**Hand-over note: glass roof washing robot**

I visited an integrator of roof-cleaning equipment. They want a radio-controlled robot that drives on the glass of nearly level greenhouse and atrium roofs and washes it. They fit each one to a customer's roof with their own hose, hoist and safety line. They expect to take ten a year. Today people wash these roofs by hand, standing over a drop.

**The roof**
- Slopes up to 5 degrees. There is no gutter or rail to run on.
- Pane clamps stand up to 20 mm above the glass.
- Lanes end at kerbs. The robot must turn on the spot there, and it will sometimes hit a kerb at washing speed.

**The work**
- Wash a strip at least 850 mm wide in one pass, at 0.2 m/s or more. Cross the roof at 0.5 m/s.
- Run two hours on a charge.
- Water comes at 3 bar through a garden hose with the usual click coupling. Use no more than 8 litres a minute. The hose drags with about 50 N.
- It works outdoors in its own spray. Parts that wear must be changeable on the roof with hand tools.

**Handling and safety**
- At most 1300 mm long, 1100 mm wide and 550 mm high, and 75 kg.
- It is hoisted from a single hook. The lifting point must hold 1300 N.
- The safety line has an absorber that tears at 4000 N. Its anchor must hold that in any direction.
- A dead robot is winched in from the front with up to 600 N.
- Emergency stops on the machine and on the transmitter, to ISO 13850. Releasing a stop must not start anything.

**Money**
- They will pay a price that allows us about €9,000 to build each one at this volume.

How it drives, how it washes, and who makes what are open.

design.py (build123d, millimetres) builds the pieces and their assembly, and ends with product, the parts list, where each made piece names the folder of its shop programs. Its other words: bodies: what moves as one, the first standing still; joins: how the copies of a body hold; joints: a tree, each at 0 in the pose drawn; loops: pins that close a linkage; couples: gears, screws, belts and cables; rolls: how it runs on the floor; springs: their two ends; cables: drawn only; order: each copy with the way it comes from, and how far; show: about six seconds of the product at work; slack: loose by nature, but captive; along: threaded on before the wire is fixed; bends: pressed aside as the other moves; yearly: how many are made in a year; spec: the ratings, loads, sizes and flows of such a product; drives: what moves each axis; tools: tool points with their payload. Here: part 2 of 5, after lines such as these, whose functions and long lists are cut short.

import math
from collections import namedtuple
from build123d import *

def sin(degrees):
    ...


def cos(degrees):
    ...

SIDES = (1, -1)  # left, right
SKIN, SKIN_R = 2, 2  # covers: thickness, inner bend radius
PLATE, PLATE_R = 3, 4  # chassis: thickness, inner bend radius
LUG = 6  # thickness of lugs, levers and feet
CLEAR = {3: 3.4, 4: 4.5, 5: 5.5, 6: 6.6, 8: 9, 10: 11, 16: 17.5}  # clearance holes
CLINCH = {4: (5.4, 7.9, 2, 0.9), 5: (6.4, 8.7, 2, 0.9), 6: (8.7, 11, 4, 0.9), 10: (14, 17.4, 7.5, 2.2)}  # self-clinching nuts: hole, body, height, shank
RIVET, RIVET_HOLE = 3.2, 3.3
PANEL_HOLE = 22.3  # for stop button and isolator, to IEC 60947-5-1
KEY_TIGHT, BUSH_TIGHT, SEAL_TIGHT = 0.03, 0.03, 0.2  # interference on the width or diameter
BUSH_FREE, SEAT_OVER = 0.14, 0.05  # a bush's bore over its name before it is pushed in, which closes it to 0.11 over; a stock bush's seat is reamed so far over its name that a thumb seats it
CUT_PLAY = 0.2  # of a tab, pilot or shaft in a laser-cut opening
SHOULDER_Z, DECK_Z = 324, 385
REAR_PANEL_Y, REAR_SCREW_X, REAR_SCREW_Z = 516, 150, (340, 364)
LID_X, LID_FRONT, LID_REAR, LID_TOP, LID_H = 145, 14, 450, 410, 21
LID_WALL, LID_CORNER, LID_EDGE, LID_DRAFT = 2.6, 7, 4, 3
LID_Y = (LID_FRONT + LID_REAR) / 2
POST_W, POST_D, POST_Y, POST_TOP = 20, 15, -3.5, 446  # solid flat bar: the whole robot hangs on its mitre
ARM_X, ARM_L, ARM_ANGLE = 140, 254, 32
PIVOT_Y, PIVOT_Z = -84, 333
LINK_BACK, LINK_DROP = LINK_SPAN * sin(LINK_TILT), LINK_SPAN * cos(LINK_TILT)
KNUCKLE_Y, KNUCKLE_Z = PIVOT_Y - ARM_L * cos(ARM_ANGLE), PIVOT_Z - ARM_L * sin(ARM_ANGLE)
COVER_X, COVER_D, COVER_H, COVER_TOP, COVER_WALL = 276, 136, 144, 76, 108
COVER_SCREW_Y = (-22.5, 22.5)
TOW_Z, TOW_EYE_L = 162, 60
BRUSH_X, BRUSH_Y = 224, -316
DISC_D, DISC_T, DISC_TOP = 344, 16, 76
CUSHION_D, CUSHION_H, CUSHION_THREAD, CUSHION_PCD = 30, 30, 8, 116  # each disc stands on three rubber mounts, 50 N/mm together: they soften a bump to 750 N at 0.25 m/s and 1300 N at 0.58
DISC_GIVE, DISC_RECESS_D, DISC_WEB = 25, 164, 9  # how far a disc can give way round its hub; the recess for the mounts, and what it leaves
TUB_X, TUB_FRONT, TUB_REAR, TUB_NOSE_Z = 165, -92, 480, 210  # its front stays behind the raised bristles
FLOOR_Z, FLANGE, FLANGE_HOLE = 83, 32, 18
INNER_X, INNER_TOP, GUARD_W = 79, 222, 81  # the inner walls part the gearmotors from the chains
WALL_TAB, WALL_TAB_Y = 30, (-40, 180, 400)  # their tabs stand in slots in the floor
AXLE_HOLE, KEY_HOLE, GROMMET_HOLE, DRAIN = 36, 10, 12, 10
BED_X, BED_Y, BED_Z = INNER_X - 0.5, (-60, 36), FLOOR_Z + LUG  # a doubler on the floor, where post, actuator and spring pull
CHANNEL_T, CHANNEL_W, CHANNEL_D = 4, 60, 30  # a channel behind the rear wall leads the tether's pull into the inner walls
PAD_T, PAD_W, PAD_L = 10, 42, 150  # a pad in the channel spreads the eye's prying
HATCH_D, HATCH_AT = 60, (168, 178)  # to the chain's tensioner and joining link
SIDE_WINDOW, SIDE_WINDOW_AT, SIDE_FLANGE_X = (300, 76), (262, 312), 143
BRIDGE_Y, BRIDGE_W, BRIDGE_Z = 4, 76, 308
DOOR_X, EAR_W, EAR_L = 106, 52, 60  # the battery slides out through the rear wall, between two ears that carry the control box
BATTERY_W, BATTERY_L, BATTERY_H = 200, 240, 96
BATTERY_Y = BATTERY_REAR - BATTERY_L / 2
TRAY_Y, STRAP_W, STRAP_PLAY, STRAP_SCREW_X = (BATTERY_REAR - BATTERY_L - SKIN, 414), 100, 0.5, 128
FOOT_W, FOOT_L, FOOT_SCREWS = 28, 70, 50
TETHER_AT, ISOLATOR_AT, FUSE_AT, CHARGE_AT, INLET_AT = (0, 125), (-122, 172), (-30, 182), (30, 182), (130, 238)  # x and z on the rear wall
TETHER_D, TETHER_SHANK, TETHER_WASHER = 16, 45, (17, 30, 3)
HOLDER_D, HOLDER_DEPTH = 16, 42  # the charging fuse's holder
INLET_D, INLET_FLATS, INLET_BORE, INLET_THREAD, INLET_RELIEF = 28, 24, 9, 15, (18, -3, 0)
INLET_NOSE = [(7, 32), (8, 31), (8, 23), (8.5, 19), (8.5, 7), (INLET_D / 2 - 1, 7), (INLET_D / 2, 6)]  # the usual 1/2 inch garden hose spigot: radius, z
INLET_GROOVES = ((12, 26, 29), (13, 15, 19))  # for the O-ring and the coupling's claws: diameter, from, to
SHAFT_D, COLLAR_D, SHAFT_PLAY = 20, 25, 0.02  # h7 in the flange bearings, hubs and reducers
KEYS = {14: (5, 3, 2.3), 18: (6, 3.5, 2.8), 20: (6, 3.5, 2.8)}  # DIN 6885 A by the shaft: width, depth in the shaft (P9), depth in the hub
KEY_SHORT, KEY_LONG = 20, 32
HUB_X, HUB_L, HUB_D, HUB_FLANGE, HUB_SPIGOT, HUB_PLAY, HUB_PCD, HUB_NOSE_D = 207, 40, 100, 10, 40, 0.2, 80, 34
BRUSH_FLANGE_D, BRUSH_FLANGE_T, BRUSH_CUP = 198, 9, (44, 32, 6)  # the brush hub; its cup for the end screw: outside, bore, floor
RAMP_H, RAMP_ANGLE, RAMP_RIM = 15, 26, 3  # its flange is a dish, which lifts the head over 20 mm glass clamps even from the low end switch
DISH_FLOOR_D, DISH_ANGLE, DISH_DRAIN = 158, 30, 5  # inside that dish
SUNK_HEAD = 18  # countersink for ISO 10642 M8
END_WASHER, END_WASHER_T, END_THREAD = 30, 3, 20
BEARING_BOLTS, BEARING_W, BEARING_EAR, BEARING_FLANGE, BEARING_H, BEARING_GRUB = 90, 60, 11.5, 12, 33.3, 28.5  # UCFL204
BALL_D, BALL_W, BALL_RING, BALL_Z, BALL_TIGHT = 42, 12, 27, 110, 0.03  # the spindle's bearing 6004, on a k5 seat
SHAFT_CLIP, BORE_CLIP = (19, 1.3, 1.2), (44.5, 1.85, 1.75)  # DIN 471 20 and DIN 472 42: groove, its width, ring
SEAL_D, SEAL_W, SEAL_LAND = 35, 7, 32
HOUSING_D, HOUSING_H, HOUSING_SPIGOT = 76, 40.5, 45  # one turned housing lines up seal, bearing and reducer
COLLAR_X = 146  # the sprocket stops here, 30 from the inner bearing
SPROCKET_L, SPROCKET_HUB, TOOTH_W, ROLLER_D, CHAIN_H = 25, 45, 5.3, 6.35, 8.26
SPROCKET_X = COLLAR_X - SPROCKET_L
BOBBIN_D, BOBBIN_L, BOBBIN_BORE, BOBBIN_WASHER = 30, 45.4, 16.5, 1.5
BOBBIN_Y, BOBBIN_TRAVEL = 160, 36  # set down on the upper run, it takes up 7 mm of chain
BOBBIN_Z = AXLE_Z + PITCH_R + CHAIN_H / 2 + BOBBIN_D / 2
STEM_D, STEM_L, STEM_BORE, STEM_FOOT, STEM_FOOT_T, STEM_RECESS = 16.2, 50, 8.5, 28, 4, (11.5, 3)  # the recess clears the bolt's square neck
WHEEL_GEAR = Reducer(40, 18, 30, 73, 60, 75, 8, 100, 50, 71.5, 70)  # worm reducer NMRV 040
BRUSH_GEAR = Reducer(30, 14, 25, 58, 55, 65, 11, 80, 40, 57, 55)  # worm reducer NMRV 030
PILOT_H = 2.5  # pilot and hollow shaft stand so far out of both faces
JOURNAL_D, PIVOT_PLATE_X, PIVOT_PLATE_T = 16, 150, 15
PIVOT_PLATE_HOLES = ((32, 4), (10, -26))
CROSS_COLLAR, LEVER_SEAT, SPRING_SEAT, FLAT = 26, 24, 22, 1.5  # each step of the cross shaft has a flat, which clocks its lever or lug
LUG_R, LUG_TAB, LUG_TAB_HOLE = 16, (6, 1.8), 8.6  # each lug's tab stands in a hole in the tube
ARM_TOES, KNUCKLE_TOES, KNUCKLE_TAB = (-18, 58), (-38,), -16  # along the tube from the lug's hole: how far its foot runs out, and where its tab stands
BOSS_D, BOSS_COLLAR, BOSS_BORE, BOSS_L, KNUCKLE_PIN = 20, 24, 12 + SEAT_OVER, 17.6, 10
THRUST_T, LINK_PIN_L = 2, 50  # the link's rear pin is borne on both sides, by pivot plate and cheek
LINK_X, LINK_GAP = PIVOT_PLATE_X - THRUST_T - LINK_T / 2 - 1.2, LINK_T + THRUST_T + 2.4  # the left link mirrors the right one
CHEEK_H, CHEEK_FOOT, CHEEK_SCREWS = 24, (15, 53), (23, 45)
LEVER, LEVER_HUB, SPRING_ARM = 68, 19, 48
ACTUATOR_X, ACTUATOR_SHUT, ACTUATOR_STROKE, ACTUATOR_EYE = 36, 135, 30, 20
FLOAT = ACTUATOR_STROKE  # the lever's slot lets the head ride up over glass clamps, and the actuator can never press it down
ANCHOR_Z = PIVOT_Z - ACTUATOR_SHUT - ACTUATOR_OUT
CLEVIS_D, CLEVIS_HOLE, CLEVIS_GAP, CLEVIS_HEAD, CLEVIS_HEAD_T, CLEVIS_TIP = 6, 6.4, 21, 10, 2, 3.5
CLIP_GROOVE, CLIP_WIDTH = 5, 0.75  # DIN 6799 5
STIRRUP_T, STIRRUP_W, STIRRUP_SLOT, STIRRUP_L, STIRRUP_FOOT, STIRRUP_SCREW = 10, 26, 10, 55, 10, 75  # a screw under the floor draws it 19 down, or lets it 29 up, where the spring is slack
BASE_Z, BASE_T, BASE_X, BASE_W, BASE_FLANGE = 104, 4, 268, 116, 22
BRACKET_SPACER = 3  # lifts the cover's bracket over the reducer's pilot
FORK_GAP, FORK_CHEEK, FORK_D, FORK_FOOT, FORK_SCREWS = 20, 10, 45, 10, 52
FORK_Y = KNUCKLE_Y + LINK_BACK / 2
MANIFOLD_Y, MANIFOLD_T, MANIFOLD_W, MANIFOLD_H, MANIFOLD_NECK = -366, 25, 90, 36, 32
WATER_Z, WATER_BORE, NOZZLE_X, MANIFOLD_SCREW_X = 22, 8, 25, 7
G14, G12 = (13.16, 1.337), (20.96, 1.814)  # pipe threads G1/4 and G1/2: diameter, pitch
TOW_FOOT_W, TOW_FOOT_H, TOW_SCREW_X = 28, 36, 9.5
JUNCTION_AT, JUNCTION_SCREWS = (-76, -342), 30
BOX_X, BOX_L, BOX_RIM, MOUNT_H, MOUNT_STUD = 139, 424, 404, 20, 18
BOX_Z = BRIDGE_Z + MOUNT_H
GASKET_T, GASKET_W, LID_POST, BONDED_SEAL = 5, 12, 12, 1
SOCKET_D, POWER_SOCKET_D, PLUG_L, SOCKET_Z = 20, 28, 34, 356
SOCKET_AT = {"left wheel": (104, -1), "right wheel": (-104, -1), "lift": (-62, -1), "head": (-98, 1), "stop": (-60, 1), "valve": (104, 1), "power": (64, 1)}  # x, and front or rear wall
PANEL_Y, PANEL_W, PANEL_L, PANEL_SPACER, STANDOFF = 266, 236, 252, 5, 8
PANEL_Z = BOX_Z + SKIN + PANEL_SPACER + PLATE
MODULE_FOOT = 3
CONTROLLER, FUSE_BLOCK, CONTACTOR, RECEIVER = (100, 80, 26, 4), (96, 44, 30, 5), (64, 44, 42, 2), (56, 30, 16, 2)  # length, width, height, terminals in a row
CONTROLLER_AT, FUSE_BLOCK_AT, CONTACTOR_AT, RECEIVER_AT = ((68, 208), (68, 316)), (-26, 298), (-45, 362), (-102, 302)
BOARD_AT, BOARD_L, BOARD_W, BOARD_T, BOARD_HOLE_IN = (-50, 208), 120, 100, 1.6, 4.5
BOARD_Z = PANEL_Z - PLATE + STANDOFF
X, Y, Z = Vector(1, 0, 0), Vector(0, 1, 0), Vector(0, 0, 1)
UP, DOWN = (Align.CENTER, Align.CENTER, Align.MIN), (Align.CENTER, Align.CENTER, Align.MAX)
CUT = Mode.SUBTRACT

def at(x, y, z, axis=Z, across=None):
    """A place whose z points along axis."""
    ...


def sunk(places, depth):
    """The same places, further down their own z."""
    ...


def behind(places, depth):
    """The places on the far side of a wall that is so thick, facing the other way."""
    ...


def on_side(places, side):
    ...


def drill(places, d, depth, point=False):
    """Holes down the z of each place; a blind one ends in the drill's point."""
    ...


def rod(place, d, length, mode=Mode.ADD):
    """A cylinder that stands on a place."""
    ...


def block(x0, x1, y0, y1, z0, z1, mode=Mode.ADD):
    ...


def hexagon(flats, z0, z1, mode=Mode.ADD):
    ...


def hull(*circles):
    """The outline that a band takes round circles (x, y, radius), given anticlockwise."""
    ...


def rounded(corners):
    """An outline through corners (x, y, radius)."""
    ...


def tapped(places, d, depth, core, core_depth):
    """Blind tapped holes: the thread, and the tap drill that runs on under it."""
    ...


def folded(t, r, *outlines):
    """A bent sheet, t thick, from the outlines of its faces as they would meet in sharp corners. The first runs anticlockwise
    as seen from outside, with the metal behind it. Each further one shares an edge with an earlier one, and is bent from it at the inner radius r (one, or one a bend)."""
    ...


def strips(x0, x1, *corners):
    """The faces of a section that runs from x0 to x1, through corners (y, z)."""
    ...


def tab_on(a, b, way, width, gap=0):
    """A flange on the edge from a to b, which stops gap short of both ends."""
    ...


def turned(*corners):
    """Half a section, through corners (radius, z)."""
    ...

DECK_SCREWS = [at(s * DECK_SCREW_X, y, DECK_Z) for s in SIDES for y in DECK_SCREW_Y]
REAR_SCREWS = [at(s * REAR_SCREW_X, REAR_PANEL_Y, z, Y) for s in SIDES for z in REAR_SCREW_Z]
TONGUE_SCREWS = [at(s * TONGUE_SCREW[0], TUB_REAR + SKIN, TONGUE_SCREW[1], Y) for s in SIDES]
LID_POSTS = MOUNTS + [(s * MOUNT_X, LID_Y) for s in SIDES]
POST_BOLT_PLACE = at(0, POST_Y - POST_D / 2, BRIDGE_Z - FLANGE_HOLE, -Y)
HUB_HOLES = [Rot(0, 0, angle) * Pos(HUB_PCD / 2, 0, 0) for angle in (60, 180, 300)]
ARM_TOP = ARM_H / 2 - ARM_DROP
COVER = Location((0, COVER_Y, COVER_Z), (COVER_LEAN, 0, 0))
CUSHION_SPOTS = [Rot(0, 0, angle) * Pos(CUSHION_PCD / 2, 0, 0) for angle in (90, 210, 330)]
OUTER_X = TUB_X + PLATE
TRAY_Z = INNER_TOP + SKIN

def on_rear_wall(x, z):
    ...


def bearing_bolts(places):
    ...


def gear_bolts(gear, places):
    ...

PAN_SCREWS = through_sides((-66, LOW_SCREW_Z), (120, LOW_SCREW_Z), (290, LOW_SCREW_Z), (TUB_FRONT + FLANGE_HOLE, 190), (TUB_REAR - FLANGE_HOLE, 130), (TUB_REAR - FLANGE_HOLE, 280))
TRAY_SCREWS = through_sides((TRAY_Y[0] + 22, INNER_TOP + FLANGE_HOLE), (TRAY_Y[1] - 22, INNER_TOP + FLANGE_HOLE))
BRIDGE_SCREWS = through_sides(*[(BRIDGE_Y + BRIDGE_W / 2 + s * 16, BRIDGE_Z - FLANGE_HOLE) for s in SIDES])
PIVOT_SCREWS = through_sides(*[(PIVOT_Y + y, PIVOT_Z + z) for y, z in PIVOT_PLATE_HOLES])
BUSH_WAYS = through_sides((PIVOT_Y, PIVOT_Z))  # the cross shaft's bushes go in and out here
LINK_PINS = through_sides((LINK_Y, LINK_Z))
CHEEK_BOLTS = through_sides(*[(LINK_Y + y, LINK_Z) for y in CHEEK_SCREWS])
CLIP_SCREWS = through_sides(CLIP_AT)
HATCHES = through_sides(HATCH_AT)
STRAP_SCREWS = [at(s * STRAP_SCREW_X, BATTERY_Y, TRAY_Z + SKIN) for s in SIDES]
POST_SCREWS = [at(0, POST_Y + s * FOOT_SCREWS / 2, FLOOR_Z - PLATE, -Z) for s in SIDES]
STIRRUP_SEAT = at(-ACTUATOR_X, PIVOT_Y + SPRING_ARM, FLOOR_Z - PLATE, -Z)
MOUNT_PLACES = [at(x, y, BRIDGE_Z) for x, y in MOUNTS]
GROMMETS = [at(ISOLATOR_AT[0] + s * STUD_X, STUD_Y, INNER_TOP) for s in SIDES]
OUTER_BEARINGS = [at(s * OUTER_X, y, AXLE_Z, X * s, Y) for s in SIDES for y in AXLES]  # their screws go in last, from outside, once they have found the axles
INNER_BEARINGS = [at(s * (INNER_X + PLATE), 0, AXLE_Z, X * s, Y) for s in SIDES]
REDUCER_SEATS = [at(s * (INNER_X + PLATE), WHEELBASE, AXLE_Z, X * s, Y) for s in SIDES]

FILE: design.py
def make_tub_pan():
    under = FLOOR_Z - PLATE
    floor, front = (strips(-TUB_X, TUB_X, a, b)[0] for a, b in (((TUB_REAR, under), (TUB_FRONT, under)), ((TUB_FRONT, under), (TUB_FRONT, TUB_NOSE_Z))))
    half = [(TUB_X, under), (TUB_X, BRIDGE_Z), (DOOR_X, BRIDGE_Z), (DOOR_X, INNER_TOP)]
    rear = [(x, TUB_REAR, z) for x, z in half + [(-x, z) for x, z in half[::-1]]]
    ears = [tab_on((s * DOOR_X, TUB_REAR, BRIDGE_Z), (s * (DOOR_X + EAR_W), TUB_REAR, BRIDGE_Z), -Y, EAR_L) for s in SIDES]
    flanges = [flange for x in (TUB_X, -TUB_X) for flange in (
        tab_on((x, TUB_FRONT, under), (x, TUB_REAR, under), Z, FLANGE, gap=PLATE + PLATE_R),
        tab_on((x, TUB_FRONT, under + FLANGE + 3), (x, TUB_FRONT, TUB_NOSE_Z), Y, FLANGE),
        tab_on((x, TUB_REAR, under + FLANGE + 3), (x, TUB_REAR, BRIDGE_Z - 10), -Y, FLANGE))]
    with BuildPart() as pan:
        add(folded(PLATE, PLATE_R, floor, front, rear, *ears, *flanges))
        with Locations(*[(s * (INNER_X + PLATE / 2), y, under) for s in SIDES for y in WALL_TAB_Y]):
            Box(PLATE + CUT_PLAY, WALL_TAB + CUT_PLAY, PLATE, align=UP, mode=CUT)
        drill(sunk(PAN_SCREWS, PLATE), CLINCH[6][0], PLATE)
        drill(sunk(TONGUE_SCREWS, SKIN), CLINCH[5][0], PLATE)
        drill(POST_SCREWS + MOUNT_PLACES[1::2] + [STIRRUP_SEAT], CLEAR[6], PLATE)
        drill([at(x, y, FLOOR_Z) for x in (-120, 0, 120) for y in (-70, 445)], DRAIN, PLATE)
        for spot, d in ((TETHER_AT, CLEAR[TETHER_D]), (ISOLATOR_AT, PANEL_HOLE), (FUSE_AT, HOLDER_D + 0.4), (CHARGE_AT, SOCKET_D + 0.4), (INLET_AT, 21.4)):
            drill([on_rear_wall(*spot)], d, PLATE)
    return pan.part


def make_tether_channel():
    back, low, high = TUB_REAR - PLATE, TETHER_AT[1] - CHANNEL_W / 2, TETHER_AT[1] + CHANNEL_W / 2
    lower, web, upper = strips(INNER_X - 0.1, 0.1 - INNER_X, (back - CHANNEL_D, low), (back, low), (back, high), (back - CHANNEL_D, high))
    with BuildPart() as channel:
        add(folded(CHANNEL_T, PLATE_R, web, lower, upper))
        drill([on_rear_wall(*TETHER_AT)], CLEAR[TETHER_D], PLATE + CHANNEL_T)
    return channel.part


def make_tether_pad():
    with BuildPart() as pad:
        with BuildSketch():
            RectangleRounded(PAD_L, PAD_W, 5)
            Circle(CLEAR[TETHER_D] / 2, mode=CUT)
        extrude(amount=PAD_T)
    return pad.part


def make_left_inner_wall():
    """Its top flange guards the chain and carries the battery tray; its lower corners are cut off as drains."""
    front, rear = TUB_FRONT + PLATE, TUB_REAR - PLATE
    wall = [(INNER_X, y, z) for y, z in ((front, FLOOR_Z + DRAIN), (front, INNER_TOP), (rear, INNER_TOP), (rear, FLOOR_Z + DRAIN), (rear - DRAIN, FLOOR_Z), (front + DRAIN, FLOOR_Z))]
    with BuildPart() as part:
        add(folded(PLATE, PLATE_R, wall, tab_on(wall[1], wall[2], X, GUARD_W)))
        with Locations(*[(INNER_X + PLATE / 2, y, FLOOR_Z) for y in WALL_TAB_Y]):
            Box(PLATE, WALL_TAB, PLATE, align=DOWN)
        drill(INNER_BEARINGS[:1], AXLE_HOLE, PLATE)
        drill(bearing_bolts(INNER_BEARINGS[:1]), CLEAR[10], PLATE)
        drill(REDUCER_SEATS[:1], WHEEL_GEAR.pilot + CUT_PLAY, PLATE)
        drill(gear_bolts(WHEEL_GEAR, REDUCER_SEATS[:1]), CLEAR[6], PLATE)
        with BuildSketch(Plane.YZ.offset(INNER_X)):
            with Locations((BOBBIN_Y, BOBBIN_Z - BOBBIN_TRAVEL / 2)):  # keeps the carriage bolt from turning
                SlotCenterToCenter(BOBBIN_TRAVEL + 8, STEM_BORE, rotation=90)
        extrude(amount=PLATE, mode=CUT)
        drill([at(INNER_X + PLATE + BEARING_GRUB, 0, INNER_TOP)], KEY_HOLE, PLATE)  # a key reaches the inner bearing's grub screws
        drill(sunk(STRAP_SCREWS[:1], 2 * SKIN), 14, PLATE)  # room for the strap's nut
    return part.part


def make_right_inner_wall():
    with BuildPart() as part:
        add(mirror(make_left_inner_wall(), Plane.YZ, mode=Mode.PRIVATE))
        drill(GROMMETS, GROMMET_HOLE, PLATE)
    return part.part


def make_floor_doubler():
    with BuildPart() as doubler:
        block(-BED_X, BED_X, *BED_Y, FLOOR_Z, BED_Z)
        drill(POST_SCREWS + [STIRRUP_SEAT], CLEAR[6], PLATE + LUG)
    return doubler.part


def make_anchor_lug():
    """Stands on the doubler, with its pin hole at the origin."""
    with BuildPart() as lug:
        with BuildSketch():
            Circle(10)
            Polygon((-20, BED_Z - ANCHOR_Z), (20, BED_Z - ANCHOR_Z), (10, 0), (-10, 0), align=None)
            Circle(CLEVIS_HOLE / 2, mode=CUT)
        extrude(amount=LUG / 2, both=True)
    return lug.part


def make_left_side_plate():
    top, back = DECK_Z - SKIN, REAR_PANEL_Y - SKIN
    plate = [(OUTER_X, y, z) for y, z in ((TUB_FRONT, FLOOR_Z - PLATE), (TUB_REAR, FLOOR_Z - PLATE), (TUB_REAR, 294), (back, 330), (back, top), (-30, top), (PIVOT_Y - 16, PIVOT_Z + 7))]
    deck = tab_on((OUTER_X, -30, top), (OUTER_X, back - 14, top), -X, OUTER_X - SIDE_FLANGE_X)
    rear = tab_on((OUTER_X, back, 329), (OUTER_X, back, top - 8), -X, FLANGE)
    with BuildPart() as side:
        add(folded(PLATE, PLATE_R, plate, deck, rear))
        drill(on_side(PAN_SCREWS + TRAY_SCREWS + BRIDGE_SCREWS + PIVOT_SCREWS + CHEEK_BOLTS, 1), CLEAR[6], PLATE)
        drill(LINK_PINS[:1], CLEAR[10], PLATE)
        drill(BUSH_WAYS[:1], JOURNAL_D + 3, PLATE)
        drill(on_side(CLIP_SCREWS, 1), CLEAR[5], PLATE)
        drill(on_side(HATCHES, 1), HATCH_D, PLATE)
        drill(on_side(OUTER_BEARINGS, 1), AXLE_HOLE, PLATE)
        drill(bearing_bolts(on_side(OUTER_BEARINGS, 1)), CLINCH[10][0], PLATE)
        drill(sunk(on_side(DECK_SCREWS, 1), SKIN), CLINCH[6][0], PLATE)
        drill(sunk(on_side(REAR_SCREWS, 1), SKIN), CLINCH[5][0], PLATE)
        with BuildSketch(Plane.YZ.offset(TUB_X)):  # window to the battery and the looms
            with Locations(SIDE_WINDOW_AT):
                RectangleRounded(*SIDE_WINDOW, 20)
        extrude(amount=PLATE, mode=CUT)
    return side.part


def make_right_side_plate():
    with BuildPart() as side:
        add(mirror(make_left_side_plate(), Plane.YZ, mode=Mode.PRIVATE))
    return side.part


def make_bridge():
    top, = strips(-TUB_X, TUB_X, (BRIDGE_Y, BRIDGE_Z), (BRIDGE_Y + BRIDGE_W, BRIDGE_Z))
    with BuildPart() as bridge:
        add(folded(PLATE, PLATE_R, top, *[tab_on(a, b, -Z, FLANGE, gap=PLATE + PLATE_R) for a, b in zip(top, top[1:] + top[:1])]))
        drill(sunk(BRIDGE_SCREWS, PLATE) + sunk([POST_BOLT_PLACE], POST_D), CLINCH[6][0], PLATE)
        drill(MOUNT_PLACES[::2], CLEAR[6], PLATE)
    return bridge.part


def make_battery_tray():
    """Open at the rear."""
    floor, = strips(-TUB_X, TUB_X, (TRAY_Y[1], INNER_TOP), (TRAY_Y[0], INNER_TOP))
    with BuildPart() as tray:
        add(folded(SKIN, SKIN_R, floor, *[tab_on(a, b, Z, FLANGE, gap=SKIN + SKIN_R) for a, b in zip(floor[1:], floor[2:] + floor[:1])]))
        drill(sunk(TRAY_SCREWS, PLATE) + sunk(STRAP_SCREWS, SKIN), CLINCH[6][0], SKIN)
    return tray.part


def make_battery_strap():
    """A hoop that stays in place: the battery slides through it."""
    leg, foot, top = BATTERY_W / 2 + STRAP_PLAY + SKIN, STRAP_SCREW_X + 11, TRAY_Z + BATTERY_H + STRAP_PLAY + SKIN
    section = [(-foot, TRAY_Z + SKIN), (-leg, TRAY_Z + SKIN), (-leg, top), (leg, top), (leg, TRAY_Z + SKIN), (foot, TRAY_Z + SKIN)]
    with BuildPart() as strap:
        add(folded(SKIN, SKIN_R, *[tab_on((xa, BATTERY_Y - STRAP_W / 2, za), (xb, BATTERY_Y - STRAP_W / 2, zb), Y, STRAP_W) for (xa, za), (xb, zb) in zip(section, section[1:])]))
        drill(STRAP_SCREWS, CLEAR[6], SKIN)
    return strap.part


def make_post_foot():
    with BuildPart() as foot:
        with BuildSketch():
            RectangleRounded(FOOT_W, FOOT_L, 4)
            with GridLocations(0, FOOT_SCREWS, 1, 2):
                Circle(3, mode=CUT)  # M6
        extrude(amount=LUG)
    return foot.part


def make_water_inlet():
    """Its G1/2 thread goes through the rear wall into the valve, where its end squeezes a flat washer by a fifth."""
    bore, thread_r = INLET_BORE / 2, G12[0] / 2
    with BuildPart() as inlet:
        revolve(turned((bore, INLET_NOSE[0][1]), *INLET_NOSE, (INLET_D / 2, 0), (thread_r, 0), (thread_r, 1.2 - INLET_THREAD), (thread_r - 1.2, -INLET_THREAD), (bore, -INLET_THREAD)), Axis.Z)
        for d, z0, z1 in (*INLET_GROOVES, INLET_RELIEF):
            revolve(turned((d / 2, z0), (INLET_D, z0), (INLET_D, z1), (d / 2, z1)), Axis.Z, mode=CUT)
        with Locations(*[(side * (INLET_FLATS + INLET_D) / 2, 0, 0) for side in SIDES]):  # spanner flats
            Box(INLET_D, INLET_D, INLET_D, mode=CUT)
    return inlet.part


# ================================================================ Axles, spindles and hubs: z is the distance from the robot's middle, or from the glass; keyways face +x
HUB_KEY_AT, SPROCKET_KEY_AT, REDUCER_KEY_AT = HUB_X + HUB_L / 2, SPROCKET_X + SPROCKET_L / 2, INNER_X - WHEEL_GEAR.width / 2
BRUSH_HUB_Z, BRUSH_GEAR_Z = DISC_TOP + HUB_FLANGE, BASE_Z + HOUSING_H
SPINDLE_KEY_AT = BRUSH_GEAR_Z + BRUSH_GEAR.width / 2
HUB_NOSE = HUB_X - OUTER_X - BEARING_H  # the end screw clamps hub and bearing ring against the axle's collar
AXLE_START, AXLE_RING_X = INNER_X + PLATE + 1, OUTER_X + 2.3
AXLE_STEPS = [(SHAFT_D, COLLAR_X), (COLLAR_D, AXLE_RING_X), (SHAFT_D, HUB_X + HUB_L - 0.5)]
AXLE_KEYS = [(SHAFT_D, SPROCKET_KEY_AT, KEY_SHORT), (SHAFT_D, HUB_KEY_AT, KEY_LONG)]
SHAFTS = {  # first end, steps (diameter, up to), keyways (diameter, middle, length), the way that the hub's tapped end looks, circlip grooves
    "front axle": (AXLE_START, AXLE_STEPS, AXLE_KEYS, 1, []),
    "rear axle": (INNER_X - WHEEL_GEAR.width + 4, [(WHEEL_GEAR.bore, AXLE_START), *AXLE_STEPS], [(WHEEL_GEAR.bore, REDUCER_KEY_AT, KEY_LONG), *AXLE_KEYS], 1, []),
    "spindle": (BRUSH_HUB_Z - HUB_L + 0.5, [(SHAFT_D, BRUSH_HUB_Z + HUB_NOSE), (COLLAR_D, BALL_Z), (SHAFT_D + BALL_TIGHT, BALL_Z + BALL_W + 4),
                                           (SHAFT_D - 2, BRUSH_GEAR_Z - PILOT_H - 1), (BRUSH_GEAR.bore, BRUSH_GEAR_Z + BRUSH_GEAR.width)],
                [(SHAFT_D, BRUSH_HUB_Z - HUB_L / 2, KEY_LONG), (BRUSH_GEAR.bore, SPINDLE_KEY_AT, KEY_LONG)], -1, [BALL_Z + BALL_W])}


def shaft_outline(start, steps):
    """Corners (radius, z) of a stepped shaft, with lead-ins on its ends and shoulders."""
    corners, sizes = [], [0, *[d for d, _ in steps], 0]
    for k, (d, end) in enumerate(steps):
        r = (d - SHAFT_PLAY) / 2
        first, last = (0 if other > d else 0.4 if other else 1 for other in (sizes[k], sizes[k + 2]))
        corners += [(r - first, start)] * bool(first) + [(r, start + first), (r, end - last)] + [(r - last, end)] * bool(last)
        start = end
    return corners


def key_place(d, middle):
    """The floor of a keyway."""
    return at(d / 2 - KEYS[d][1], 0, middle, X, Z)


def keyed_shaft(start, steps, keyways, hub_way, grooves):
    end = steps[-1][1]
    with BuildPart() as shaft:
        revolve(turned((0, start), *shaft_outline(start, steps), (0, end)), Axis.Z)
        for d, middle, length in keyways:
            with BuildSketch(Plane(key_place(d, middle))):
                SlotOverall(length, KEYS[d][0] - KEY_TIGHT)
            extrude(amount=KEYS[d][0], mode=CUT)
        for z in grooves:
            revolve(turned((SHAFT_CLIP[0] / 2, z), (COLLAR_D, z), (COLLAR_D, z + SHAFT_CLIP[1]), (SHAFT_CLIP[0] / 2, z + SHAFT_CLIP[1])), Axis.Z, mode=CUT)
        tapped([at(0, 0, end if hub_way > 0 else start, Z * hub_way)], 8, END_THREAD - 4, 6.8, END_THREAD)
    return shaft.part


def make_front_axle():
    return keyed_shaft(*SHAFTS["front axle"])


def make_rear_axle():
    return keyed_shaft(*SHAFTS["rear axle"])


def make_spindle():
    return keyed_shaft(*SHAFTS["spindle"])


def keyed_bore(d, z0, z1):
    width, _, deep = KEYS[d]
    rod(Pos(0, 0, z0), d, z1 - z0, CUT)
    block(0, d / 2 + deep, -width / 2, width / 2, z0, z1, CUT)


def make_hub():
    """Carries a rim on its spigot."""
    bore, nose, spigot = SHAFT_D / 2, HUB_NOSE_D / 2, (HUB_SPIGOT - HUB_PLAY) / 2
    with BuildPart() as hub:
        revolve(turned((bore, 0.3 - HUB_NOSE), (bore + 0.3, -HUB_NOSE), (nose - 0.5, -HUB_NOSE), (nose, 0.5 - HUB_NOSE), (nose, 0), (HUB_D / 2 - 0.5, 0), (HUB_D / 2, 0.5), (HUB_D / 2, HUB_FLANGE - 0.5),
                       (HUB_D / 2 - 0.5, HUB_FLANGE), (spigot, HUB_FLANGE), (spigot, HUB_L - 1), (spigot - 1, HUB_L), (bore, HUB_L)), Axis.Z)
        keyed_bore(SHAFT_D, -HUB_NOSE, HUB_L)
        drill(sunk(HUB_HOLES, -HUB_FLANGE), 8, HUB_FLANGE)  # M8
    return hub.part


CUSHION_Z = DISC_TOP - DISC_WEB - CUSHION_H
BRUSH_HUB_FOOT, BRUSH_HUB_END, BRUSH_HUB_TOP = CUSHION_Z - BRUSH_FLANGE_T, BRUSH_HUB_Z - HUB_L, round(BRUSH_HUB_Z + HUB_NOSE, 1)
CUSHION_SCREWS = behind(CUSHION_SPOTS, -BRUSH_HUB_FOOT)
DISH_TOP, DISH_DRAINS = BRUSH_HUB_FOOT + RAMP_H + RAMP_RIM, [Rot(0, 0, 60) * p for p in CUSHION_SCREWS]


def dish_radius(z):
    """Inside the brush hub's dish."""
    return DISH_FLOOR_D / 2 + (z - CUSHION_Z) * cos(DISH_ANGLE) / sin(DISH_ANGLE)


def brush_hub_outline():
    """Corners (radius, z): from the top out to the flange's rim, from the foot out to it, and up into the cup."""
    nose, rim, (cup, bore, floor) = HUB_NOSE_D / 2, BRUSH_FLANGE_D / 2, BRUSH_CUP
    return ([(nose - 0.5, BRUSH_HUB_TOP), (nose, BRUSH_HUB_TOP - 0.5), (nose, BRUSH_HUB_END + floor + (cup - HUB_NOSE_D) / 2), (cup / 2, BRUSH_HUB_END + floor), (cup / 2, DISH_TOP), (rim - 0.5, DISH_TOP), (rim, DISH_TOP - 0.5)],
            [(rim - RAMP_H * cos(RAMP_ANGLE) / sin(RAMP_ANGLE), BRUSH_HUB_FOOT), (rim, BRUSH_HUB_FOOT + RAMP_H)],
            [(bore / 2 + 0.5, BRUSH_HUB_FOOT), (bore / 2, BRUSH_HUB_FOOT + 0.5), (bore / 2, BRUSH_HUB_END)])


def make_brush_hub():
    """Reaches down through the disc, and carries it on the rubber mounts."""
    (top, foot, cup), bore, barrel = brush_hub_outline(), SHAFT_D / 2, BRUSH_CUP[0] / 2
    with BuildPart() as hub:
        revolve(turned(*top, *foot[::-1], *cup, (bore, BRUSH_HUB_END), (bore, BRUSH_HUB_TOP - 0.3), (bore + 0.3, BRUSH_HUB_TOP)), Axis.Z)
        revolve(turned((barrel, CUSHION_Z), *[(dish_radius(z), z) for z in (CUSHION_Z, DISH_TOP)], (barrel, DISH_TOP)), Axis.Z, mode=CUT)
        keyed_bore(SHAFT_D, BRUSH_HUB_END, BRUSH_HUB_TOP)
        drill(DISH_DRAINS, DISH_DRAIN, BRUSH_FLANGE_T)
        drill(CUSHION_SCREWS, CLEAR[8], BRUSH_FLANGE_T)
        with Locations(*CUSHION_SCREWS):
            Cone(0, SUNK_HEAD / 2, SUNK_HEAD / 2, align=DOWN, mode=CUT)
    return hub.part


def bearing_outline():
    return hull((BEARING_BOLTS / 2, 0, BEARING_EAR), (0, 0, BEARING_W / 2), (-BEARING_BOLTS / 2, 0, BEARING_EAR), (0, 0, BEARING_W / 2))


def housing_bores():
    """Corners (radius, z) of the spindle housing's bore, from the top down to the land between bearing and seal, and from the bottom up to it."""
    top, foot, pilot, seat = BRUSH_GEAR_Z, BASE_Z - BASE_T, BRUSH_GEAR.pilot / 2 + 0.02, BALL_D / 2
    return ([(pilot + 0.5, top), (pilot, top - 0.5), (pilot, top - PILOT_H - 0.5), (seat + 1, top - PILOT_H - 0.5), (seat + 1, BALL_Z + BALL_W + 8), (seat, BALL_Z + BALL_W + 6), (seat, BALL_Z), (SEAL_LAND / 2, BALL_Z)],
            [(SEAL_D / 2 + 0.5, foot), (SEAL_D / 2, foot + 0.8), (SEAL_D / 2, foot + SEAL_W), (SEAL_LAND / 2, foot + SEAL_W)])


HOUSING_OUTSIDE = [(HOUSING_SPIGOT / 2 - 0.5, BASE_Z - BASE_T), (HOUSING_SPIGOT / 2, BASE_Z - BASE_T + 0.5), (HOUSING_SPIGOT / 2, BASE_Z), (HOUSING_D / 2, BASE_Z)]
HOUSING_HOLES = gear_bolts(BRUSH_GEAR, [Pos(0, 0, BRUSH_GEAR_Z)])


def make_spindle_housing():
    """Its spigot stands in the head's base, and the reducer's pilot in its top."""
    (upper, lower), (groove, wide, _), z = housing_bores(), BORE_CLIP, BALL_Z + BALL_W
    with BuildPart() as housing:
        revolve(turned(*HOUSING_OUTSIDE, (HOUSING_D / 2, BRUSH_GEAR_Z), *upper, *lower[::-1]), Axis.Z)
        rod(Pos(0, 0, z), groove, wide, CUT)
        drill(HOUSING_HOLES, CLEAR[6], HOUSING_H)
    return housing.part


def make_bobbin_stem():
    """The tensioner's bolt clamps it to the inner wall, and the bobbin turns on it."""
    bore, (recess, deep) = STEM_BORE / 2, STEM_RECESS
    with BuildPart() as stem:
        revolve(turned((bore, deep + 0.55), (recess / 2, deep), (recess / 2, 0), (STEM_FOOT / 2, 0), (STEM_FOOT / 2, STEM_FOOT_T), (STEM_D / 2, STEM_FOOT_T),
                       (STEM_D / 2, STEM_L - 0.5), (STEM_D / 2 - 0.5, STEM_L), (bore, STEM_L)), Axis.Z)
    return stem.part


def make_chain_bobbin():
    with BuildPart() as bobbin:
        Cylinder(BOBBIN_D / 2, BOBBIN_L, align=UP)
        chamfer(bobbin.edges().group_by(Axis.Z)[-1], 1)
        Cylinder(BOBBIN_BORE / 2, BOBBIN_L, align=UP, mode=CUT)
    return bobbin.part


# ================================================================ Lift
CROSS_SHOULDER, CROSS_END = PIVOT_PLATE_X - 0.8, PIVOT_PLATE_X + PIVOT_PLATE_T - 2  # in a hard knock from the side the shoulder meets the pivot plate, which spares the keeper
BUSH_FLOOR = OUTER_X - CROSS_END - 0.5  # leaves the shaft 0.5 of play at each end
LEVER_X, LUG_X = [ACTUATOR_X + s * (CLEVIS_GAP + LUG) / 2 for s in SIDES], ARM_X - LUG / 2
CROSS_STEPS = (-CROSS_END, [(JOURNAL_D - 0.03, -CROSS_SHOULDER), (SHAFT_D, -LUG_X), (SPRING_SEAT, LUG / 2 - ACTUATOR_X), (LEVER_SEAT, LEVER_X[1] + LUG / 2), (CROSS_COLLAR, LEVER_X[0] - LUG / 2),
                            (LEVER_SEAT, LUG_X), (SHAFT_D, CROSS_SHOULDER), (JOURNAL_D - 0.03, CROSS_END)])  # each lever and lug stops on a shoulder
CROSS_FLATS = [(d, z0, z1) for (_, z0), (d, z1) in zip(CROSS_STEPS[1], CROSS_STEPS[1][1:-1]) if d < CROSS_COLLAR]
PIVOT_PLATE_OUTLINE = ((0, 0, 16), (LINK_BACK, -LINK_DROP, 14), (LINK_BACK + CHEEK_SCREWS[1], -LINK_DROP, 10), (*PIVOT_PLATE_HOLES[0], 10))
CLEVIS_GRIP = CLEVIS_GAP + 2 * LUG + 0.5


def make_cross_shaft():
    with BuildPart() as shaft:
        revolve(turned((0, -CROSS_END), *shaft_outline(*CROSS_STEPS), (0, CROSS_END)), Axis.Z)
        for d, z0, z1 in CROSS_FLATS:
            block(d / 2 - FLAT, d, -d, d, z0, z1, CUT)
    return shaft.part


def flatted_hole(d):
    """Takes a step of the cross shaft, whose flat faces +x."""
    return Circle((d + CUT_PLAY) / 2, mode=Mode.PRIVATE) - Pos(d - FLAT + CUT_PLAY / 4, 0) * Rectangle(d, d, mode=Mode.PRIVATE)


def tube_lug(toes, tab, hole):
    """Stands on the arm's tube."""
    with BuildPart() as lug:
        with BuildSketch():
            add(hull((0, 0, LUG_R), *[(x, ARM_TOP, 2) for x in toes]))
            with Locations((0, ARM_TOP)):
                Rectangle(ARM_L, LUG_R, align=(Align.CENTER, Align.MAX), mode=CUT)
            with Locations((tab, ARM_TOP)):
                Rectangle(*LUG_TAB, align=(Align.CENTER, Align.MAX))
            add(hole, mode=CUT)
        extrude(amount=LUG / 2, both=True)
    return lug.part


def make_arm_lug():
    return tube_lug(ARM_TOES, 0, Rot(0, 0, 180 + ARM_ANGLE) * flatted_hole(SHAFT_D))


def make_knuckle_lug():
    return tube_lug(KNUCKLE_TOES, KNUCKLE_TAB, Circle((BOSS_D + CUT_PLAY) / 2))


def make_lever():
    """Two take the actuator's pin in their slot."""
    end = (math.sqrt(LEVER ** 2 - FLOAT ** 2), FLOAT)
    with BuildPart() as lever:
        with BuildSketch():
            add(hull((0, 0, LEVER_HUB), (LEVER, 0, 10), (*end, 10)))
            add(flatted_hole(LEVER_SEAT), mode=CUT)
            SlotCenterPoint(((LEVER + end[0]) / 2, FLOAT / 2), end, CLEVIS_HOLE, mode=CUT)
        extrude(amount=LUG / 2, both=True)
    return lever.part


def make_spring_lever():
    with BuildPart() as lever:
        with BuildSketch():
            add(hull((0, 0, LEVER_HUB), (SPRING_ARM, 0, 10)))
            add(flatted_hole(SPRING_SEAT), mode=CUT)
            with Locations((SPRING_ARM, 0)):
                Circle(CLEVIS_HOLE / 2, mode=CUT)
        extrude(amount=LUG / 2, both=True)
    return lever.part


STIRRUP_THREAD = at(0, -STIRRUP_L, 0, -Y)


def stirrup_blank():
    with BuildPart() as blank:
        with BuildSketch():
            Circle(STIRRUP_W / 2)
            Rectangle(STIRRUP_W, STIRRUP_L, align=(Align.CENTER, Align.MAX))
            Circle(STIRRUP_SLOT / 2, mode=CUT)
            Rectangle(STIRRUP_SLOT, STIRRUP_L - STIRRUP_FOOT, align=(Align.CENTER, Align.MAX), mode=CUT)
        extrude(amount=STIRRUP_T / 2, both=True)
    return blank.part


def make_spring_stirrup():
    """The spring hooks into the top of its slot, at the origin, and the adjusting screw runs up into it."""
    with BuildPart() as stirrup:
        add(stirrup_blank())
        drill([STIRRUP_THREAD], 6, STIRRUP_FOOT)  # M6
    return stirrup.part


BOSS_OUTSIDE = [(BOSS_D / 2 - 0.5, BOSS_L / 2), (BOSS_D / 2, BOSS_L / 2 - 0.5), (BOSS_D / 2, -LUG / 2), (BOSS_COLLAR / 2, -LUG / 2)]


def make_pivot_boss():
    """Its collar stops on the knuckle lug. The frame is welded with both tubes clamped flat on the table, and the two bosses are then reamed in line."""
    half, bore = BOSS_L / 2, BOSS_BORE / 2
    with BuildPart() as boss:
        revolve(turned(*BOSS_OUTSIDE, (BOSS_COLLAR / 2, -half), (bore + 0.3, -half), (bore, 0.3 - half), (bore, half - 0.3), (bore + 0.3, half)), Axis.Z)
    return boss.part


def make_pivot_plate():
    """Carries the cross shaft's bush and the level link's pin."""
    top = Pos(0, 0, PIVOT_PLATE_T)
    with BuildPart() as plate:
        extrude(hull(*PIVOT_PLATE_OUTLINE), PIVOT_PLATE_T, Z)
        drill([top], JOURNAL_D + 2, PIVOT_PLATE_T)  # H7
        with Locations(top):
            Cone(JOURNAL_D / 2 + 1, JOURNAL_D / 2 + 1.3, 0.3, align=DOWN, mode=CUT)
        drill([top * Pos(LINK_BACK, -LINK_DROP)], KNUCKLE_PIN, PIVOT_PLATE_T)  # H7
        drill([top * Pos(LINK_BACK + x, -LINK_DROP) for x in CHEEK_SCREWS], CLEAR[6], PIVOT_PLATE_T)
        drill([top * Pos(x, y) for x, y in PIVOT_PLATE_HOLES], 6, PIVOT_PLATE_T)  # M6
    return plate.part

def make_shaft_bush():
    """A cup that the cross shaft turns in and stops against; z = 0 is level with the side plate's outside.
    Its floor is tapped M5: a screw 16 long, run through it, pushes on the shaft and draws the bush out of all but the last 4 of its seat."""
    seat, bore, end = (JOURNAL_D + 2 + BUSH_TIGHT) / 2, (JOURNAL_D + BUSH_FREE) / 2, -PLATE - PIVOT_PLATE_T
    with BuildPart() as bush:
        revolve(turned((2.5, 0), (seat - 0.3, 0), (seat - 0.3, -BUSH_FLOOR - 0.5), (seat, -BUSH_FLOOR - 0.8), (seat, end + 0.3), (seat - 0.3, end),
                       (bore, end), (bore, -BUSH_FLOOR), (2.5, -BUSH_FLOOR)), Axis.Z)
    return bush.part


def make_bush_keeper():
    """Shuts a cross shaft's bush in, under two of the pivot plate's screws."""
    with BuildPart() as keeper:
        extrude(hull((0, 0, 12), (*PIVOT_PLATE_HOLES[1], 8), (*PIVOT_PLATE_HOLES[0], 8)), PLATE, Z)
        drill([Pos(x, y, PLATE) for x, y in PIVOT_PLATE_HOLES], CLEAR[6], PLATE)
    return keeper.part


CHEEK_TOP = LINK_PIN_L - PLATE - PIVOT_PLATE_T
CHEEK_OUTLINE = [(CHEEK_FOOT[0], 0, 0), (CHEEK_FOOT[1], 0, 0), (CHEEK_FOOT[1], CHEEK_TOP, 3), (-CHEEK_H / 2, CHEEK_TOP, 2), (-CHEEK_H / 2, LINK_GAP, 1), (CHEEK_FOOT[0], LINK_GAP, 4.5)]
CHEEK_PIN_HOLE, CHEEK_HOLES = at(0, CHEEK_TOP, 0, Y), ([at(x, 0, 0, -Y) for x in CHEEK_SCREWS], 6, 15, 5, 18)  # places, thread, its depth, tap drill, its depth


def make_link_cheek():
    """Lies flat; its foot stands on the pivot plate, at y = 0."""
    with BuildPart() as cheek:
        extrude(rounded(CHEEK_OUTLINE), CHEEK_H / 2, both=True)
        drill([CHEEK_PIN_HOLE], KNUCKLE_PIN, CHEEK_TOP - LINK_GAP)  # H7
        tapped(*CHEEK_HOLES)
    return cheek.part


def make_clevis_pin():
    r, root, near, far, tip = CLEVIS_D / 2, CLIP_GROOVE / 2, -CLEVIS_GRIP, -CLEVIS_GRIP - CLIP_WIDTH, -CLEVIS_GRIP - CLEVIS_TIP
    with BuildPart() as pin:
        revolve(turned((0, 0), (r, 0), (r, near), (root, near), (root, far), (r, far), (r, tip + 0.5), (r - 0.5, tip), (0, tip)), Axis.Z)
        Cylinder(CLEVIS_HEAD / 2, CLEVIS_HEAD_T, align=UP)
    return pin.part


# ================================================================ Inside the head
BRUSH_SEATS = [at(s * BRUSH_X, BRUSH_Y, BASE_Z, Z, Y) for s in SIDES]
UNDER_BASE = BASE_Z - BASE_T
GEAR_SCREWS = gear_bolts(BRUSH_GEAR, behind(BRUSH_SEATS, BASE_T))
FORK_BOLTS = [at(s * ARM_X + t * FORK_SCREWS / 2, FORK_Y, UNDER_BASE, -Z) for s in SIDES for t in SIDES]
MANIFOLD_MID = MANIFOLD_Y + MANIFOLD_T / 2
NOZZLES = [at(s * NOZZLE_X, MANIFOLD_MID, UNDER_BASE, -Z) for s in SIDES]
MANIFOLD_SCREWS = [at(s * MANIFOLD_SCREW_X, MANIFOLD_MID, UNDER_BASE, -Z) for s in SIDES]
MANIFOLD_INLET = at(MANIFOLD_W / 2, MANIFOLD_MID, BASE_Z + WATER_Z, X)
JUNCTION_HOLES = [at(JUNCTION_AT[0] + s * JUNCTION_SCREWS / 2, JUNCTION_AT[1], UNDER_BASE, -Z) for s in SIDES]
TOW_SCREWS = [at(s * TOW_SCREW_X, MANIFOLD_Y - LUG, TOW_Z, -Y) for s in SIDES]
BRACKET_Z, BRACKET_HOLE = BRUSH_GEAR_Z + BRUSH_GEAR.width + BRACKET_SPACER + SKIN, BRUSH_GEAR.pcd / 2 * cos(45)
BRACKET_SCREWS = [at(s * BRUSH_X - BRACKET_HOLE, BRUSH_Y + t * BRACKET_HOLE, BRACKET_Z) for s in SIDES for t in SIDES]
KNUCKLE_PINS = ((KNUCKLE_Y, KNUCKLE_Z), (KNUCKLE_Y + LINK_BACK, KNUCKLE_Z - LINK_DROP))  # the arm's and the link's
FORK_PINS = [(z - BASE_Z, s * (y - FORK_Y)) for y, z in KNUCKLE_PINS for s in SIDES]  # one fork is drilled for either side
FORK_W, FORK_H = FORK_GAP + 2 * FORK_CHEEK, round(KNUCKLE_Z - BASE_Z) + 13


def make_head_base():
    web, = strips(-BASE_X, BASE_X, (BRUSH_Y + BASE_W / 2, UNDER_BASE), (BRUSH_Y - BASE_W / 2, UNDER_BASE))
    with BuildPart() as base:
        add(folded(BASE_T, PLATE_R, web, *[tab_on(a, b, Z, BASE_FLANGE) for a, b in (web[:2], web[2:])]))
        drill(BRUSH_SEATS, HOUSING_SPIGOT + CUT_PLAY, BASE_T)
        drill(GEAR_SCREWS + FORK_BOLTS + MANIFOLD_SCREWS, CLEAR[6], BASE_T)
        drill(NOZZLES, 14, BASE_T)
        drill(JUNCTION_HOLES, CLEAR[4], BASE_T)
    return base.part


def fork_outline():
    """Half the fork, from the middle of its foot round to the middle of its slot: (x, height, corner radius)."""
    foot = FORK_SCREWS / 2 + 7
    return [(foot, 0, 0), (foot, FORK_FOOT, 0), (FORK_W / 2, FORK_FOOT, 5.5), (FORK_W / 2, FORK_H, 2), (FORK_GAP / 2, FORK_H, 2), (FORK_GAP / 2, FORK_FOOT, 5.5)]


def rounded_profile(half):
    """A symmetric outline from its right half."""
    return rounded(half + [(-x, y, r) for x, y, r in half[::-1]])


def make_fork():
    """Lies flat, y up. Shoulder screws pass the cheek at -x and screw into the other."""
    with BuildPart() as fork:
        extrude(rounded_profile(fork_outline()), FORK_D / 2, both=True)
        drill([at(-FORK_W / 2, y, z, -X) for y, z in FORK_PINS], KNUCKLE_PIN, FORK_CHEEK)  # H7
        drill([at(FORK_W / 2, y, z, X) for y, z in FORK_PINS], 8, FORK_CHEEK)  # M8
        drill([at(s * FORK_SCREWS / 2, 0, 0, -Y) for s in SIDES], 6, FORK_FOOT + 2)  # M6
    return fork.part


MANIFOLD_PLACE = at(0, MANIFOLD_MID, BASE_Z, -Y, X)
MANIFOLD_OUTLINE = [(MANIFOLD_W / 2, 0, 0), (MANIFOLD_W / 2, MANIFOLD_H, 3), (MANIFOLD_NECK / 2, MANIFOLD_H, 8), (MANIFOLD_NECK / 2, TOW_Z - BASE_Z + TOW_FOOT_H / 2, 3)]
MANIFOLD_HOLES = [  # places, thread, its depth, tap drill, its depth
    ([MANIFOLD_PLACE.inverse() * p for p in places], *sizes) for places, *sizes in (
        ([MANIFOLD_INLET], G14[0], 8, 11.8, 10.5), (sunk(NOZZLES, BASE_T), G14[0], 9, 11.8, WATER_Z - 2), (sunk(MANIFOLD_SCREWS, BASE_T), 6, 11, 5, 14), (sunk(TOW_SCREWS, LUG), 5, 12, 4.2, 15))]
WATER_WAY = MANIFOLD_W / 2 + NOZZLE_X - 3


def make_manifold():
    """Lies flat, y up. Parts the water for two nozzles, and its neck carries the tow eye."""
    with BuildPart() as manifold:
        extrude(rounded_profile(MANIFOLD_OUTLINE), MANIFOLD_T / 2, both=True)
        for hole in MANIFOLD_HOLES:
            tapped(*hole)
        drill(MANIFOLD_HOLES[0][0], WATER_BORE, WATER_WAY, point=True)
    return manifold.part


def make_tow_foot():
    with BuildPart() as foot:
        with BuildSketch():
            RectangleRounded(TOW_FOOT_W, TOW_FOOT_H, 2)
            with GridLocations(2 * TOW_SCREW_X, 0, 2, 1):
                Circle(CLEAR[5] / 2, mode=CUT)
        extrude(amount=LUG)
    return foot.part


def make_cover_bracket():
    """Stands on a brush's reducer, whose axis is x = 0."""
    web_x, foot_z, half = -13, BRACKET_Z, 33
    front, rear = ((COVER * Pos(web_x, s * 33, COVER_H - SKIN)).position for s in (-1, 1))
    web = [(web_x, BRUSH_Y - half, foot_z), front, rear, (web_x, BRUSH_Y + half, foot_z + 8), (web_x, BRUSH_Y + half, foot_z)]
    with BuildPart() as bracket:
        add(folded(SKIN, SKIN_R, web, tab_on(web[4], web[0], -X, 19), tab_on(front, rear, X, 25)))
        drill([Pos(-BRUSH_X, 0, 0) * p for p in BRACKET_SCREWS[:2]], CLEAR[6], SKIN)
        drill([COVER * Pos(0, y, COVER_H - SKIN) for y in COVER_SCREW_Y], CLINCH[6][0], SKIN)
    return bracket.part


# ================================================================ Control box
SOCKET_PLACES = {name: at(x, LID_Y + wall * BOX_L / 2, SOCKET_Z, Y * wall, X) for name, (x, wall) in SOCKET_AT.items()}  # open from above, once hood and rear panel are off
*SOCKETS, POWER_SOCKET = SOCKET_PLACES.values()
PANEL_STUDS = [at(a * (PANEL_W / 2 - 9), PANEL_Y + b * (PANEL_L / 2 - 9), BOX_Z) for a in SIDES for b in SIDES]
CONTROLLERS = [at(*spot, PANEL_Z, Z, Y) for spot in CONTROLLER_AT]
FUSE_BLOCK_PLACE, CONTACTOR_PLACE, RECEIVER_PLACE = at(*FUSE_BLOCK_AT, PANEL_Z, Z, X), at(*CONTACTOR_AT, PANEL_Z, Z, X), at(*RECEIVER_AT, PANEL_Z, Z, Y)
MODULE_SCREWS = [p * Pos(s * (size[0] / 2 - 5), 0, MODULE_FOOT) for p, size in (
    *[(p, CONTROLLER) for p in CONTROLLERS], (FUSE_BLOCK_PLACE, FUSE_BLOCK), (CONTACTOR_PLACE, CONTACTOR), (RECEIVER_PLACE, RECEIVER)) for s in SIDES]
BOARD_HOLES = [(a * (BOARD_L / 2 - BOARD_HOLE_IN), b * (BOARD_W / 2 - BOARD_HOLE_IN)) for a in (1, 0, -1) for b in SIDES]
BOARD_SCREWS = [at(BOARD_AT[0] + x, BOARD_AT[1] + y, BOARD_Z + BOARD_T) for x, y in BOARD_HOLES]
POST_SEATS = [at(x, y, BOX_Z + SKIN) for x, y in LID_POSTS]
LID_POST_L = LID_TOP - LID_WALL - BOX_Z - SKIN - BONDED_SEAL
LID_POST_HOLES = [([at(0, 0, 0, -Z)], 6, 17, 5, 20), ([at(0, 0, LID_POST_L)], 4, 10, 3.3, 13)]  # places, thread, its depth, tap drill, its depth


def make_control_box():
    """A tray whose corner seams are welded shut."""
    floor, = strips(-BOX_X, BOX_X, (LID_Y + BOX_L / 2, BOX_Z), (LID_Y - BOX_L / 2, BOX_Z))
    with BuildPart() as box:
        add(folded(SKIN, SKIN_R, floor, *[tab_on(a, b, Z, BOX_RIM - BOX_Z, gap=SKIN + 0.3) for a, b in zip(floor, floor[1:] + floor[:1])]))
        drill(POST_SEATS, CLEAR[6], SKIN)
        drill(SOCKETS, SOCKET_D + 0.4, SKIN)
        drill([POWER_SOCKET], POWER_SOCKET_D + 0.4, SKIN)
        drill(sunk(PANEL_STUDS, -SKIN), 4, SKIN)  # clinched studs leave the floor tight
    return box.part


def make_mounting_plate():
    with BuildPart() as plate:
        with BuildSketch(Plane.XY.offset(PANEL_Z)):
            with Locations((0, PANEL_Y)):
                RectangleRounded(PANEL_W, PANEL_L, 5)
            with Locations(BOARD_AT):
                RectangleRounded(BOARD_L - 30, BOARD_W - 30, 8, mode=CUT)
        extrude(amount=-PLATE)
        drill(sunk(PANEL_STUDS, BOX_Z - PANEL_Z), CLEAR[4], PLATE)
        drill(sunk(MODULE_SCREWS, MODULE_FOOT), CLINCH[4][0], PLATE)
        drill(sunk(BOARD_SCREWS, BOARD_Z + BOARD_T - PANEL_Z), 4.2, PLATE)
    return plate.part


def make_lid_post():
    """Sets the gasket's squeeze. At the corners it is also the upper nut of a rubber mount."""
    with BuildPart() as post:
        hexagon(LID_POST, 0, LID_POST_L)
        for hole in LID_POST_HOLES:
            tapped(*hole)
    return post.part


def make_lid_gasket():
    with BuildPart() as gasket:
        with BuildSketch():
            RectangleRounded(2 * BOX_X + 2, BOX_L + 2, 3)
            RectangleRounded(2 * (BOX_X + 1 - GASKET_W), BOX_L + 2 - 2 * GASKET_W, 3, mode=CUT)
            with Locations(*[(x, y - LID_Y) for x, y in LID_POSTS]):
                Circle(LID_POST / 2 + 1.5, mode=CUT)
        extrude(amount=GASKET_T)
    return gasket.part


def make_control_board():
    with BuildPart() as board:
        with BuildSketch():
            Rectangle(BOARD_L, BOARD_W)
            with Locations(*BOARD_HOLES):
                Circle(1.6, mode=CUT)
        extrude(amount=BOARD_T)
    return board.part


# ================================================================ Standard parts
def screw(d, length, head_d, head_h, flats, kind):
    with BuildPart() as part:
        lead = min(0.12 * d, 0.6)
        revolve(turned((0, -length), (d / 2 - lead, -length), (d / 2, lead - length), (d / 2, 0), (0, 0)), Axis.Z)
        if kind == "hexagon":
            hexagon(flats, 0, head_h)
        else:
            crown = ((0.15, 1), (0.4, 0.9), (0.75, 0.66), (1, 0.4)) if kind == "button" else ((0.9, 1), (1, 0.9))
            revolve(turned((0, 0), (head_d / 2, 0), *[(head_d / 2 * r, head_h * z) for z, r in crown], (0, head_h)), Axis.Z)
            hexagon(flats, 0.45 * head_h, head_h, CUT)
    return part.part


def cap_screw(d, length):  # ISO 4762
    return screw(d, length, {3: 5.5, 4: 7, 5: 8.5, 6: 10, 8: 13, 10: 16}[d], d, {3: 2.5, 4: 3, 5: 4, 6: 5, 8: 6, 10: 8}[d], "cap")


def button_screw(d, length):  # ISO 7380
    return screw(d, length, {4: 7.6, 5: 9.5, 6: 10.5, 8: 14}[d], 0.55 * d, {4: 2.5, 5: 3, 6: 4, 8: 5}[d], "button")


def make_end_screw():  # ISO 4017
    return screw(8, 16, 15, 5.3, 13, "hexagon")


def make_stirrup_screw():  # ISO 4017
    return screw(6, STIRRUP_SCREW, 11.5, 4, 10, "hexagon")


def flange_screw(length):  # ISO 7380-2 M8
    with BuildPart() as part:
        add(Pos(0, 0, 1.5) * button_screw(8, length + 1.5))
        Cylinder(8.9, 1.5, align=UP)
    return part.part


def make_cushion_screw():  # ISO 10642 M8 x 16
    with BuildPart() as part:
        revolve(turned((0, -16), (3.4, -16), (4, -15.4), (4, -4.96), (8.96, 0), (0, 0)), Axis.Z)
        hexagon(5, -3.5, 0, CUT)
    return part.part


def set_screw(length):  # ISO 4026 M6
    with BuildPart() as part:
        revolve(turned((0, -length), (2.4, -length), (3, 0.6 - length), (3, 0), (0, 0)), Axis.Z)
        hexagon(3, -min(3.1, length / 2), 0, CUT)
    return part.part


def shoulder_screw(length):  # ISO 7379, shoulder 10, thread M8
    with BuildPart() as part:
        r = KNUCKLE_PIN / 2 - 0.02
        revolve(turned((0, -length - 13), (3.4, -length - 13), (4, -length - 12.4), (4, -length), (r - 0.3, -length), (r, 0.3 - length), (r, 0), (8, 0), (8, 6.5), (7.5, 7), (0, 7)), Axis.Z)
        hexagon(5, 3, 7, CUT)
    return part.part


def nut(d, flats, high, collar=0):
    with BuildPart() as part:
        hexagon(flats, 0, high)
        if collar:
            revolve(turned((0, high), (0.47 * flats, high), (0.4 * flats, high + collar), (0, high + collar)), Axis.Z)
        Cylinder(d / 2, high + collar, align=UP, mode=CUT)
    return part.part


def lock_nut(d):  # ISO 7040
    return nut(d, *{4: (7, 3.2, 1.8), 5: (8, 4.7, 1.5), 6: (10, 5.2, 1.8), 8: (13, 6.8, 2.4), 10: (16, 8.4, 3), 16: (24, 14.8, 4.8)}[d])


def sleeve(bore, *steps):
    """A round part with a through bore, from steps (diameter, from z, to z)."""
    with BuildPart() as part:
        for d, z0, z1 in steps:
            rod(Pos(0, 0, z0), d, z1 - z0)
        if bore:
            Cylinder(bore / 2, 400, mode=CUT)
    return part.part


def clinch_nut(d):
    hole, body, high, shank = CLINCH[d]
    return sleeve(d, (hole, -shank, 0), (body, 0, high))


def flanged_bush(bore, length):
    with BuildPart() as bush:
        r, seat, flange = (bore + BUSH_FREE) / 2, (bore + 2 + SEAT_OVER + BUSH_TIGHT) / 2, bore / 2 + 4
        revolve(turned((r, 1), (flange, 1), (flange, 0), (seat, 0), (seat, 1.8 - length), (r + 0.6, 1 - length), (r, 1 - length)), Axis.Z)
    return bush.part


def blind_rivet(grip):
    with BuildPart() as rivet:
        r = RIVET / 2
        revolve(turned((0.9, 1), (2, 0.85), (3.25, 0.2), (3.25, 0), (r, 0), (r, -grip), (2.3, -grip), (2.3, -grip - 1.2), (r, -grip - 2.5), (0.9, -grip - 2.5)), Axis.Z)
    return rivet.part


def make_e_clip():
    with BuildPart() as clip:
        with BuildSketch():
            Circle(5.5)
            Circle(2.5, mode=CUT)
            Polygon((0, -2.05), (1.5, -2.05), (6, -2.3), (6, 2.3), (1.5, 2.05), (0, 2.05), align=None, mode=CUT)
        extrude(amount=0.7)
    return clip.part


def circlip(outside, inside, off_centre, thick, lugs, gap):
    """As it sits in its groove, with the gap at -y; lugs: the radius that their plier holes lie on."""
    with BuildPart() as ring:
        with BuildSketch():
            with Locations((0, max(off_centre, 0))):
                Circle(outside / 2)
            with Locations((0, min(off_centre, 0))):
                Circle(inside / 2, mode=CUT)
            with Locations(*[(s * (gap / 2 + 2), -math.sqrt(lugs ** 2 - (gap / 2 + 2) ** 2)) for s in SIDES]):
                Circle(1.95)
                Circle(1, mode=CUT)
            Rectangle(gap, outside, align=(Align.CENTER, Align.MAX), mode=CUT)
        extrude(amount=thick)
    return ring.part


def make_shaft_circlip():
    return circlip(23.2, SHAFT_CLIP[0], 0.5, SHAFT_CLIP[2], 11.5, 3.6)


def make_bore_circlip():
    return circlip(BORE_CLIP[0], 38, -0.8, BORE_CLIP[2], 18.8, 7.1)


def key(d, length):
    with BuildPart() as part:
        with BuildSketch():
            SlotOverall(length, KEYS[d][0])
        extrude(amount=KEYS[d][0])
    return part.part
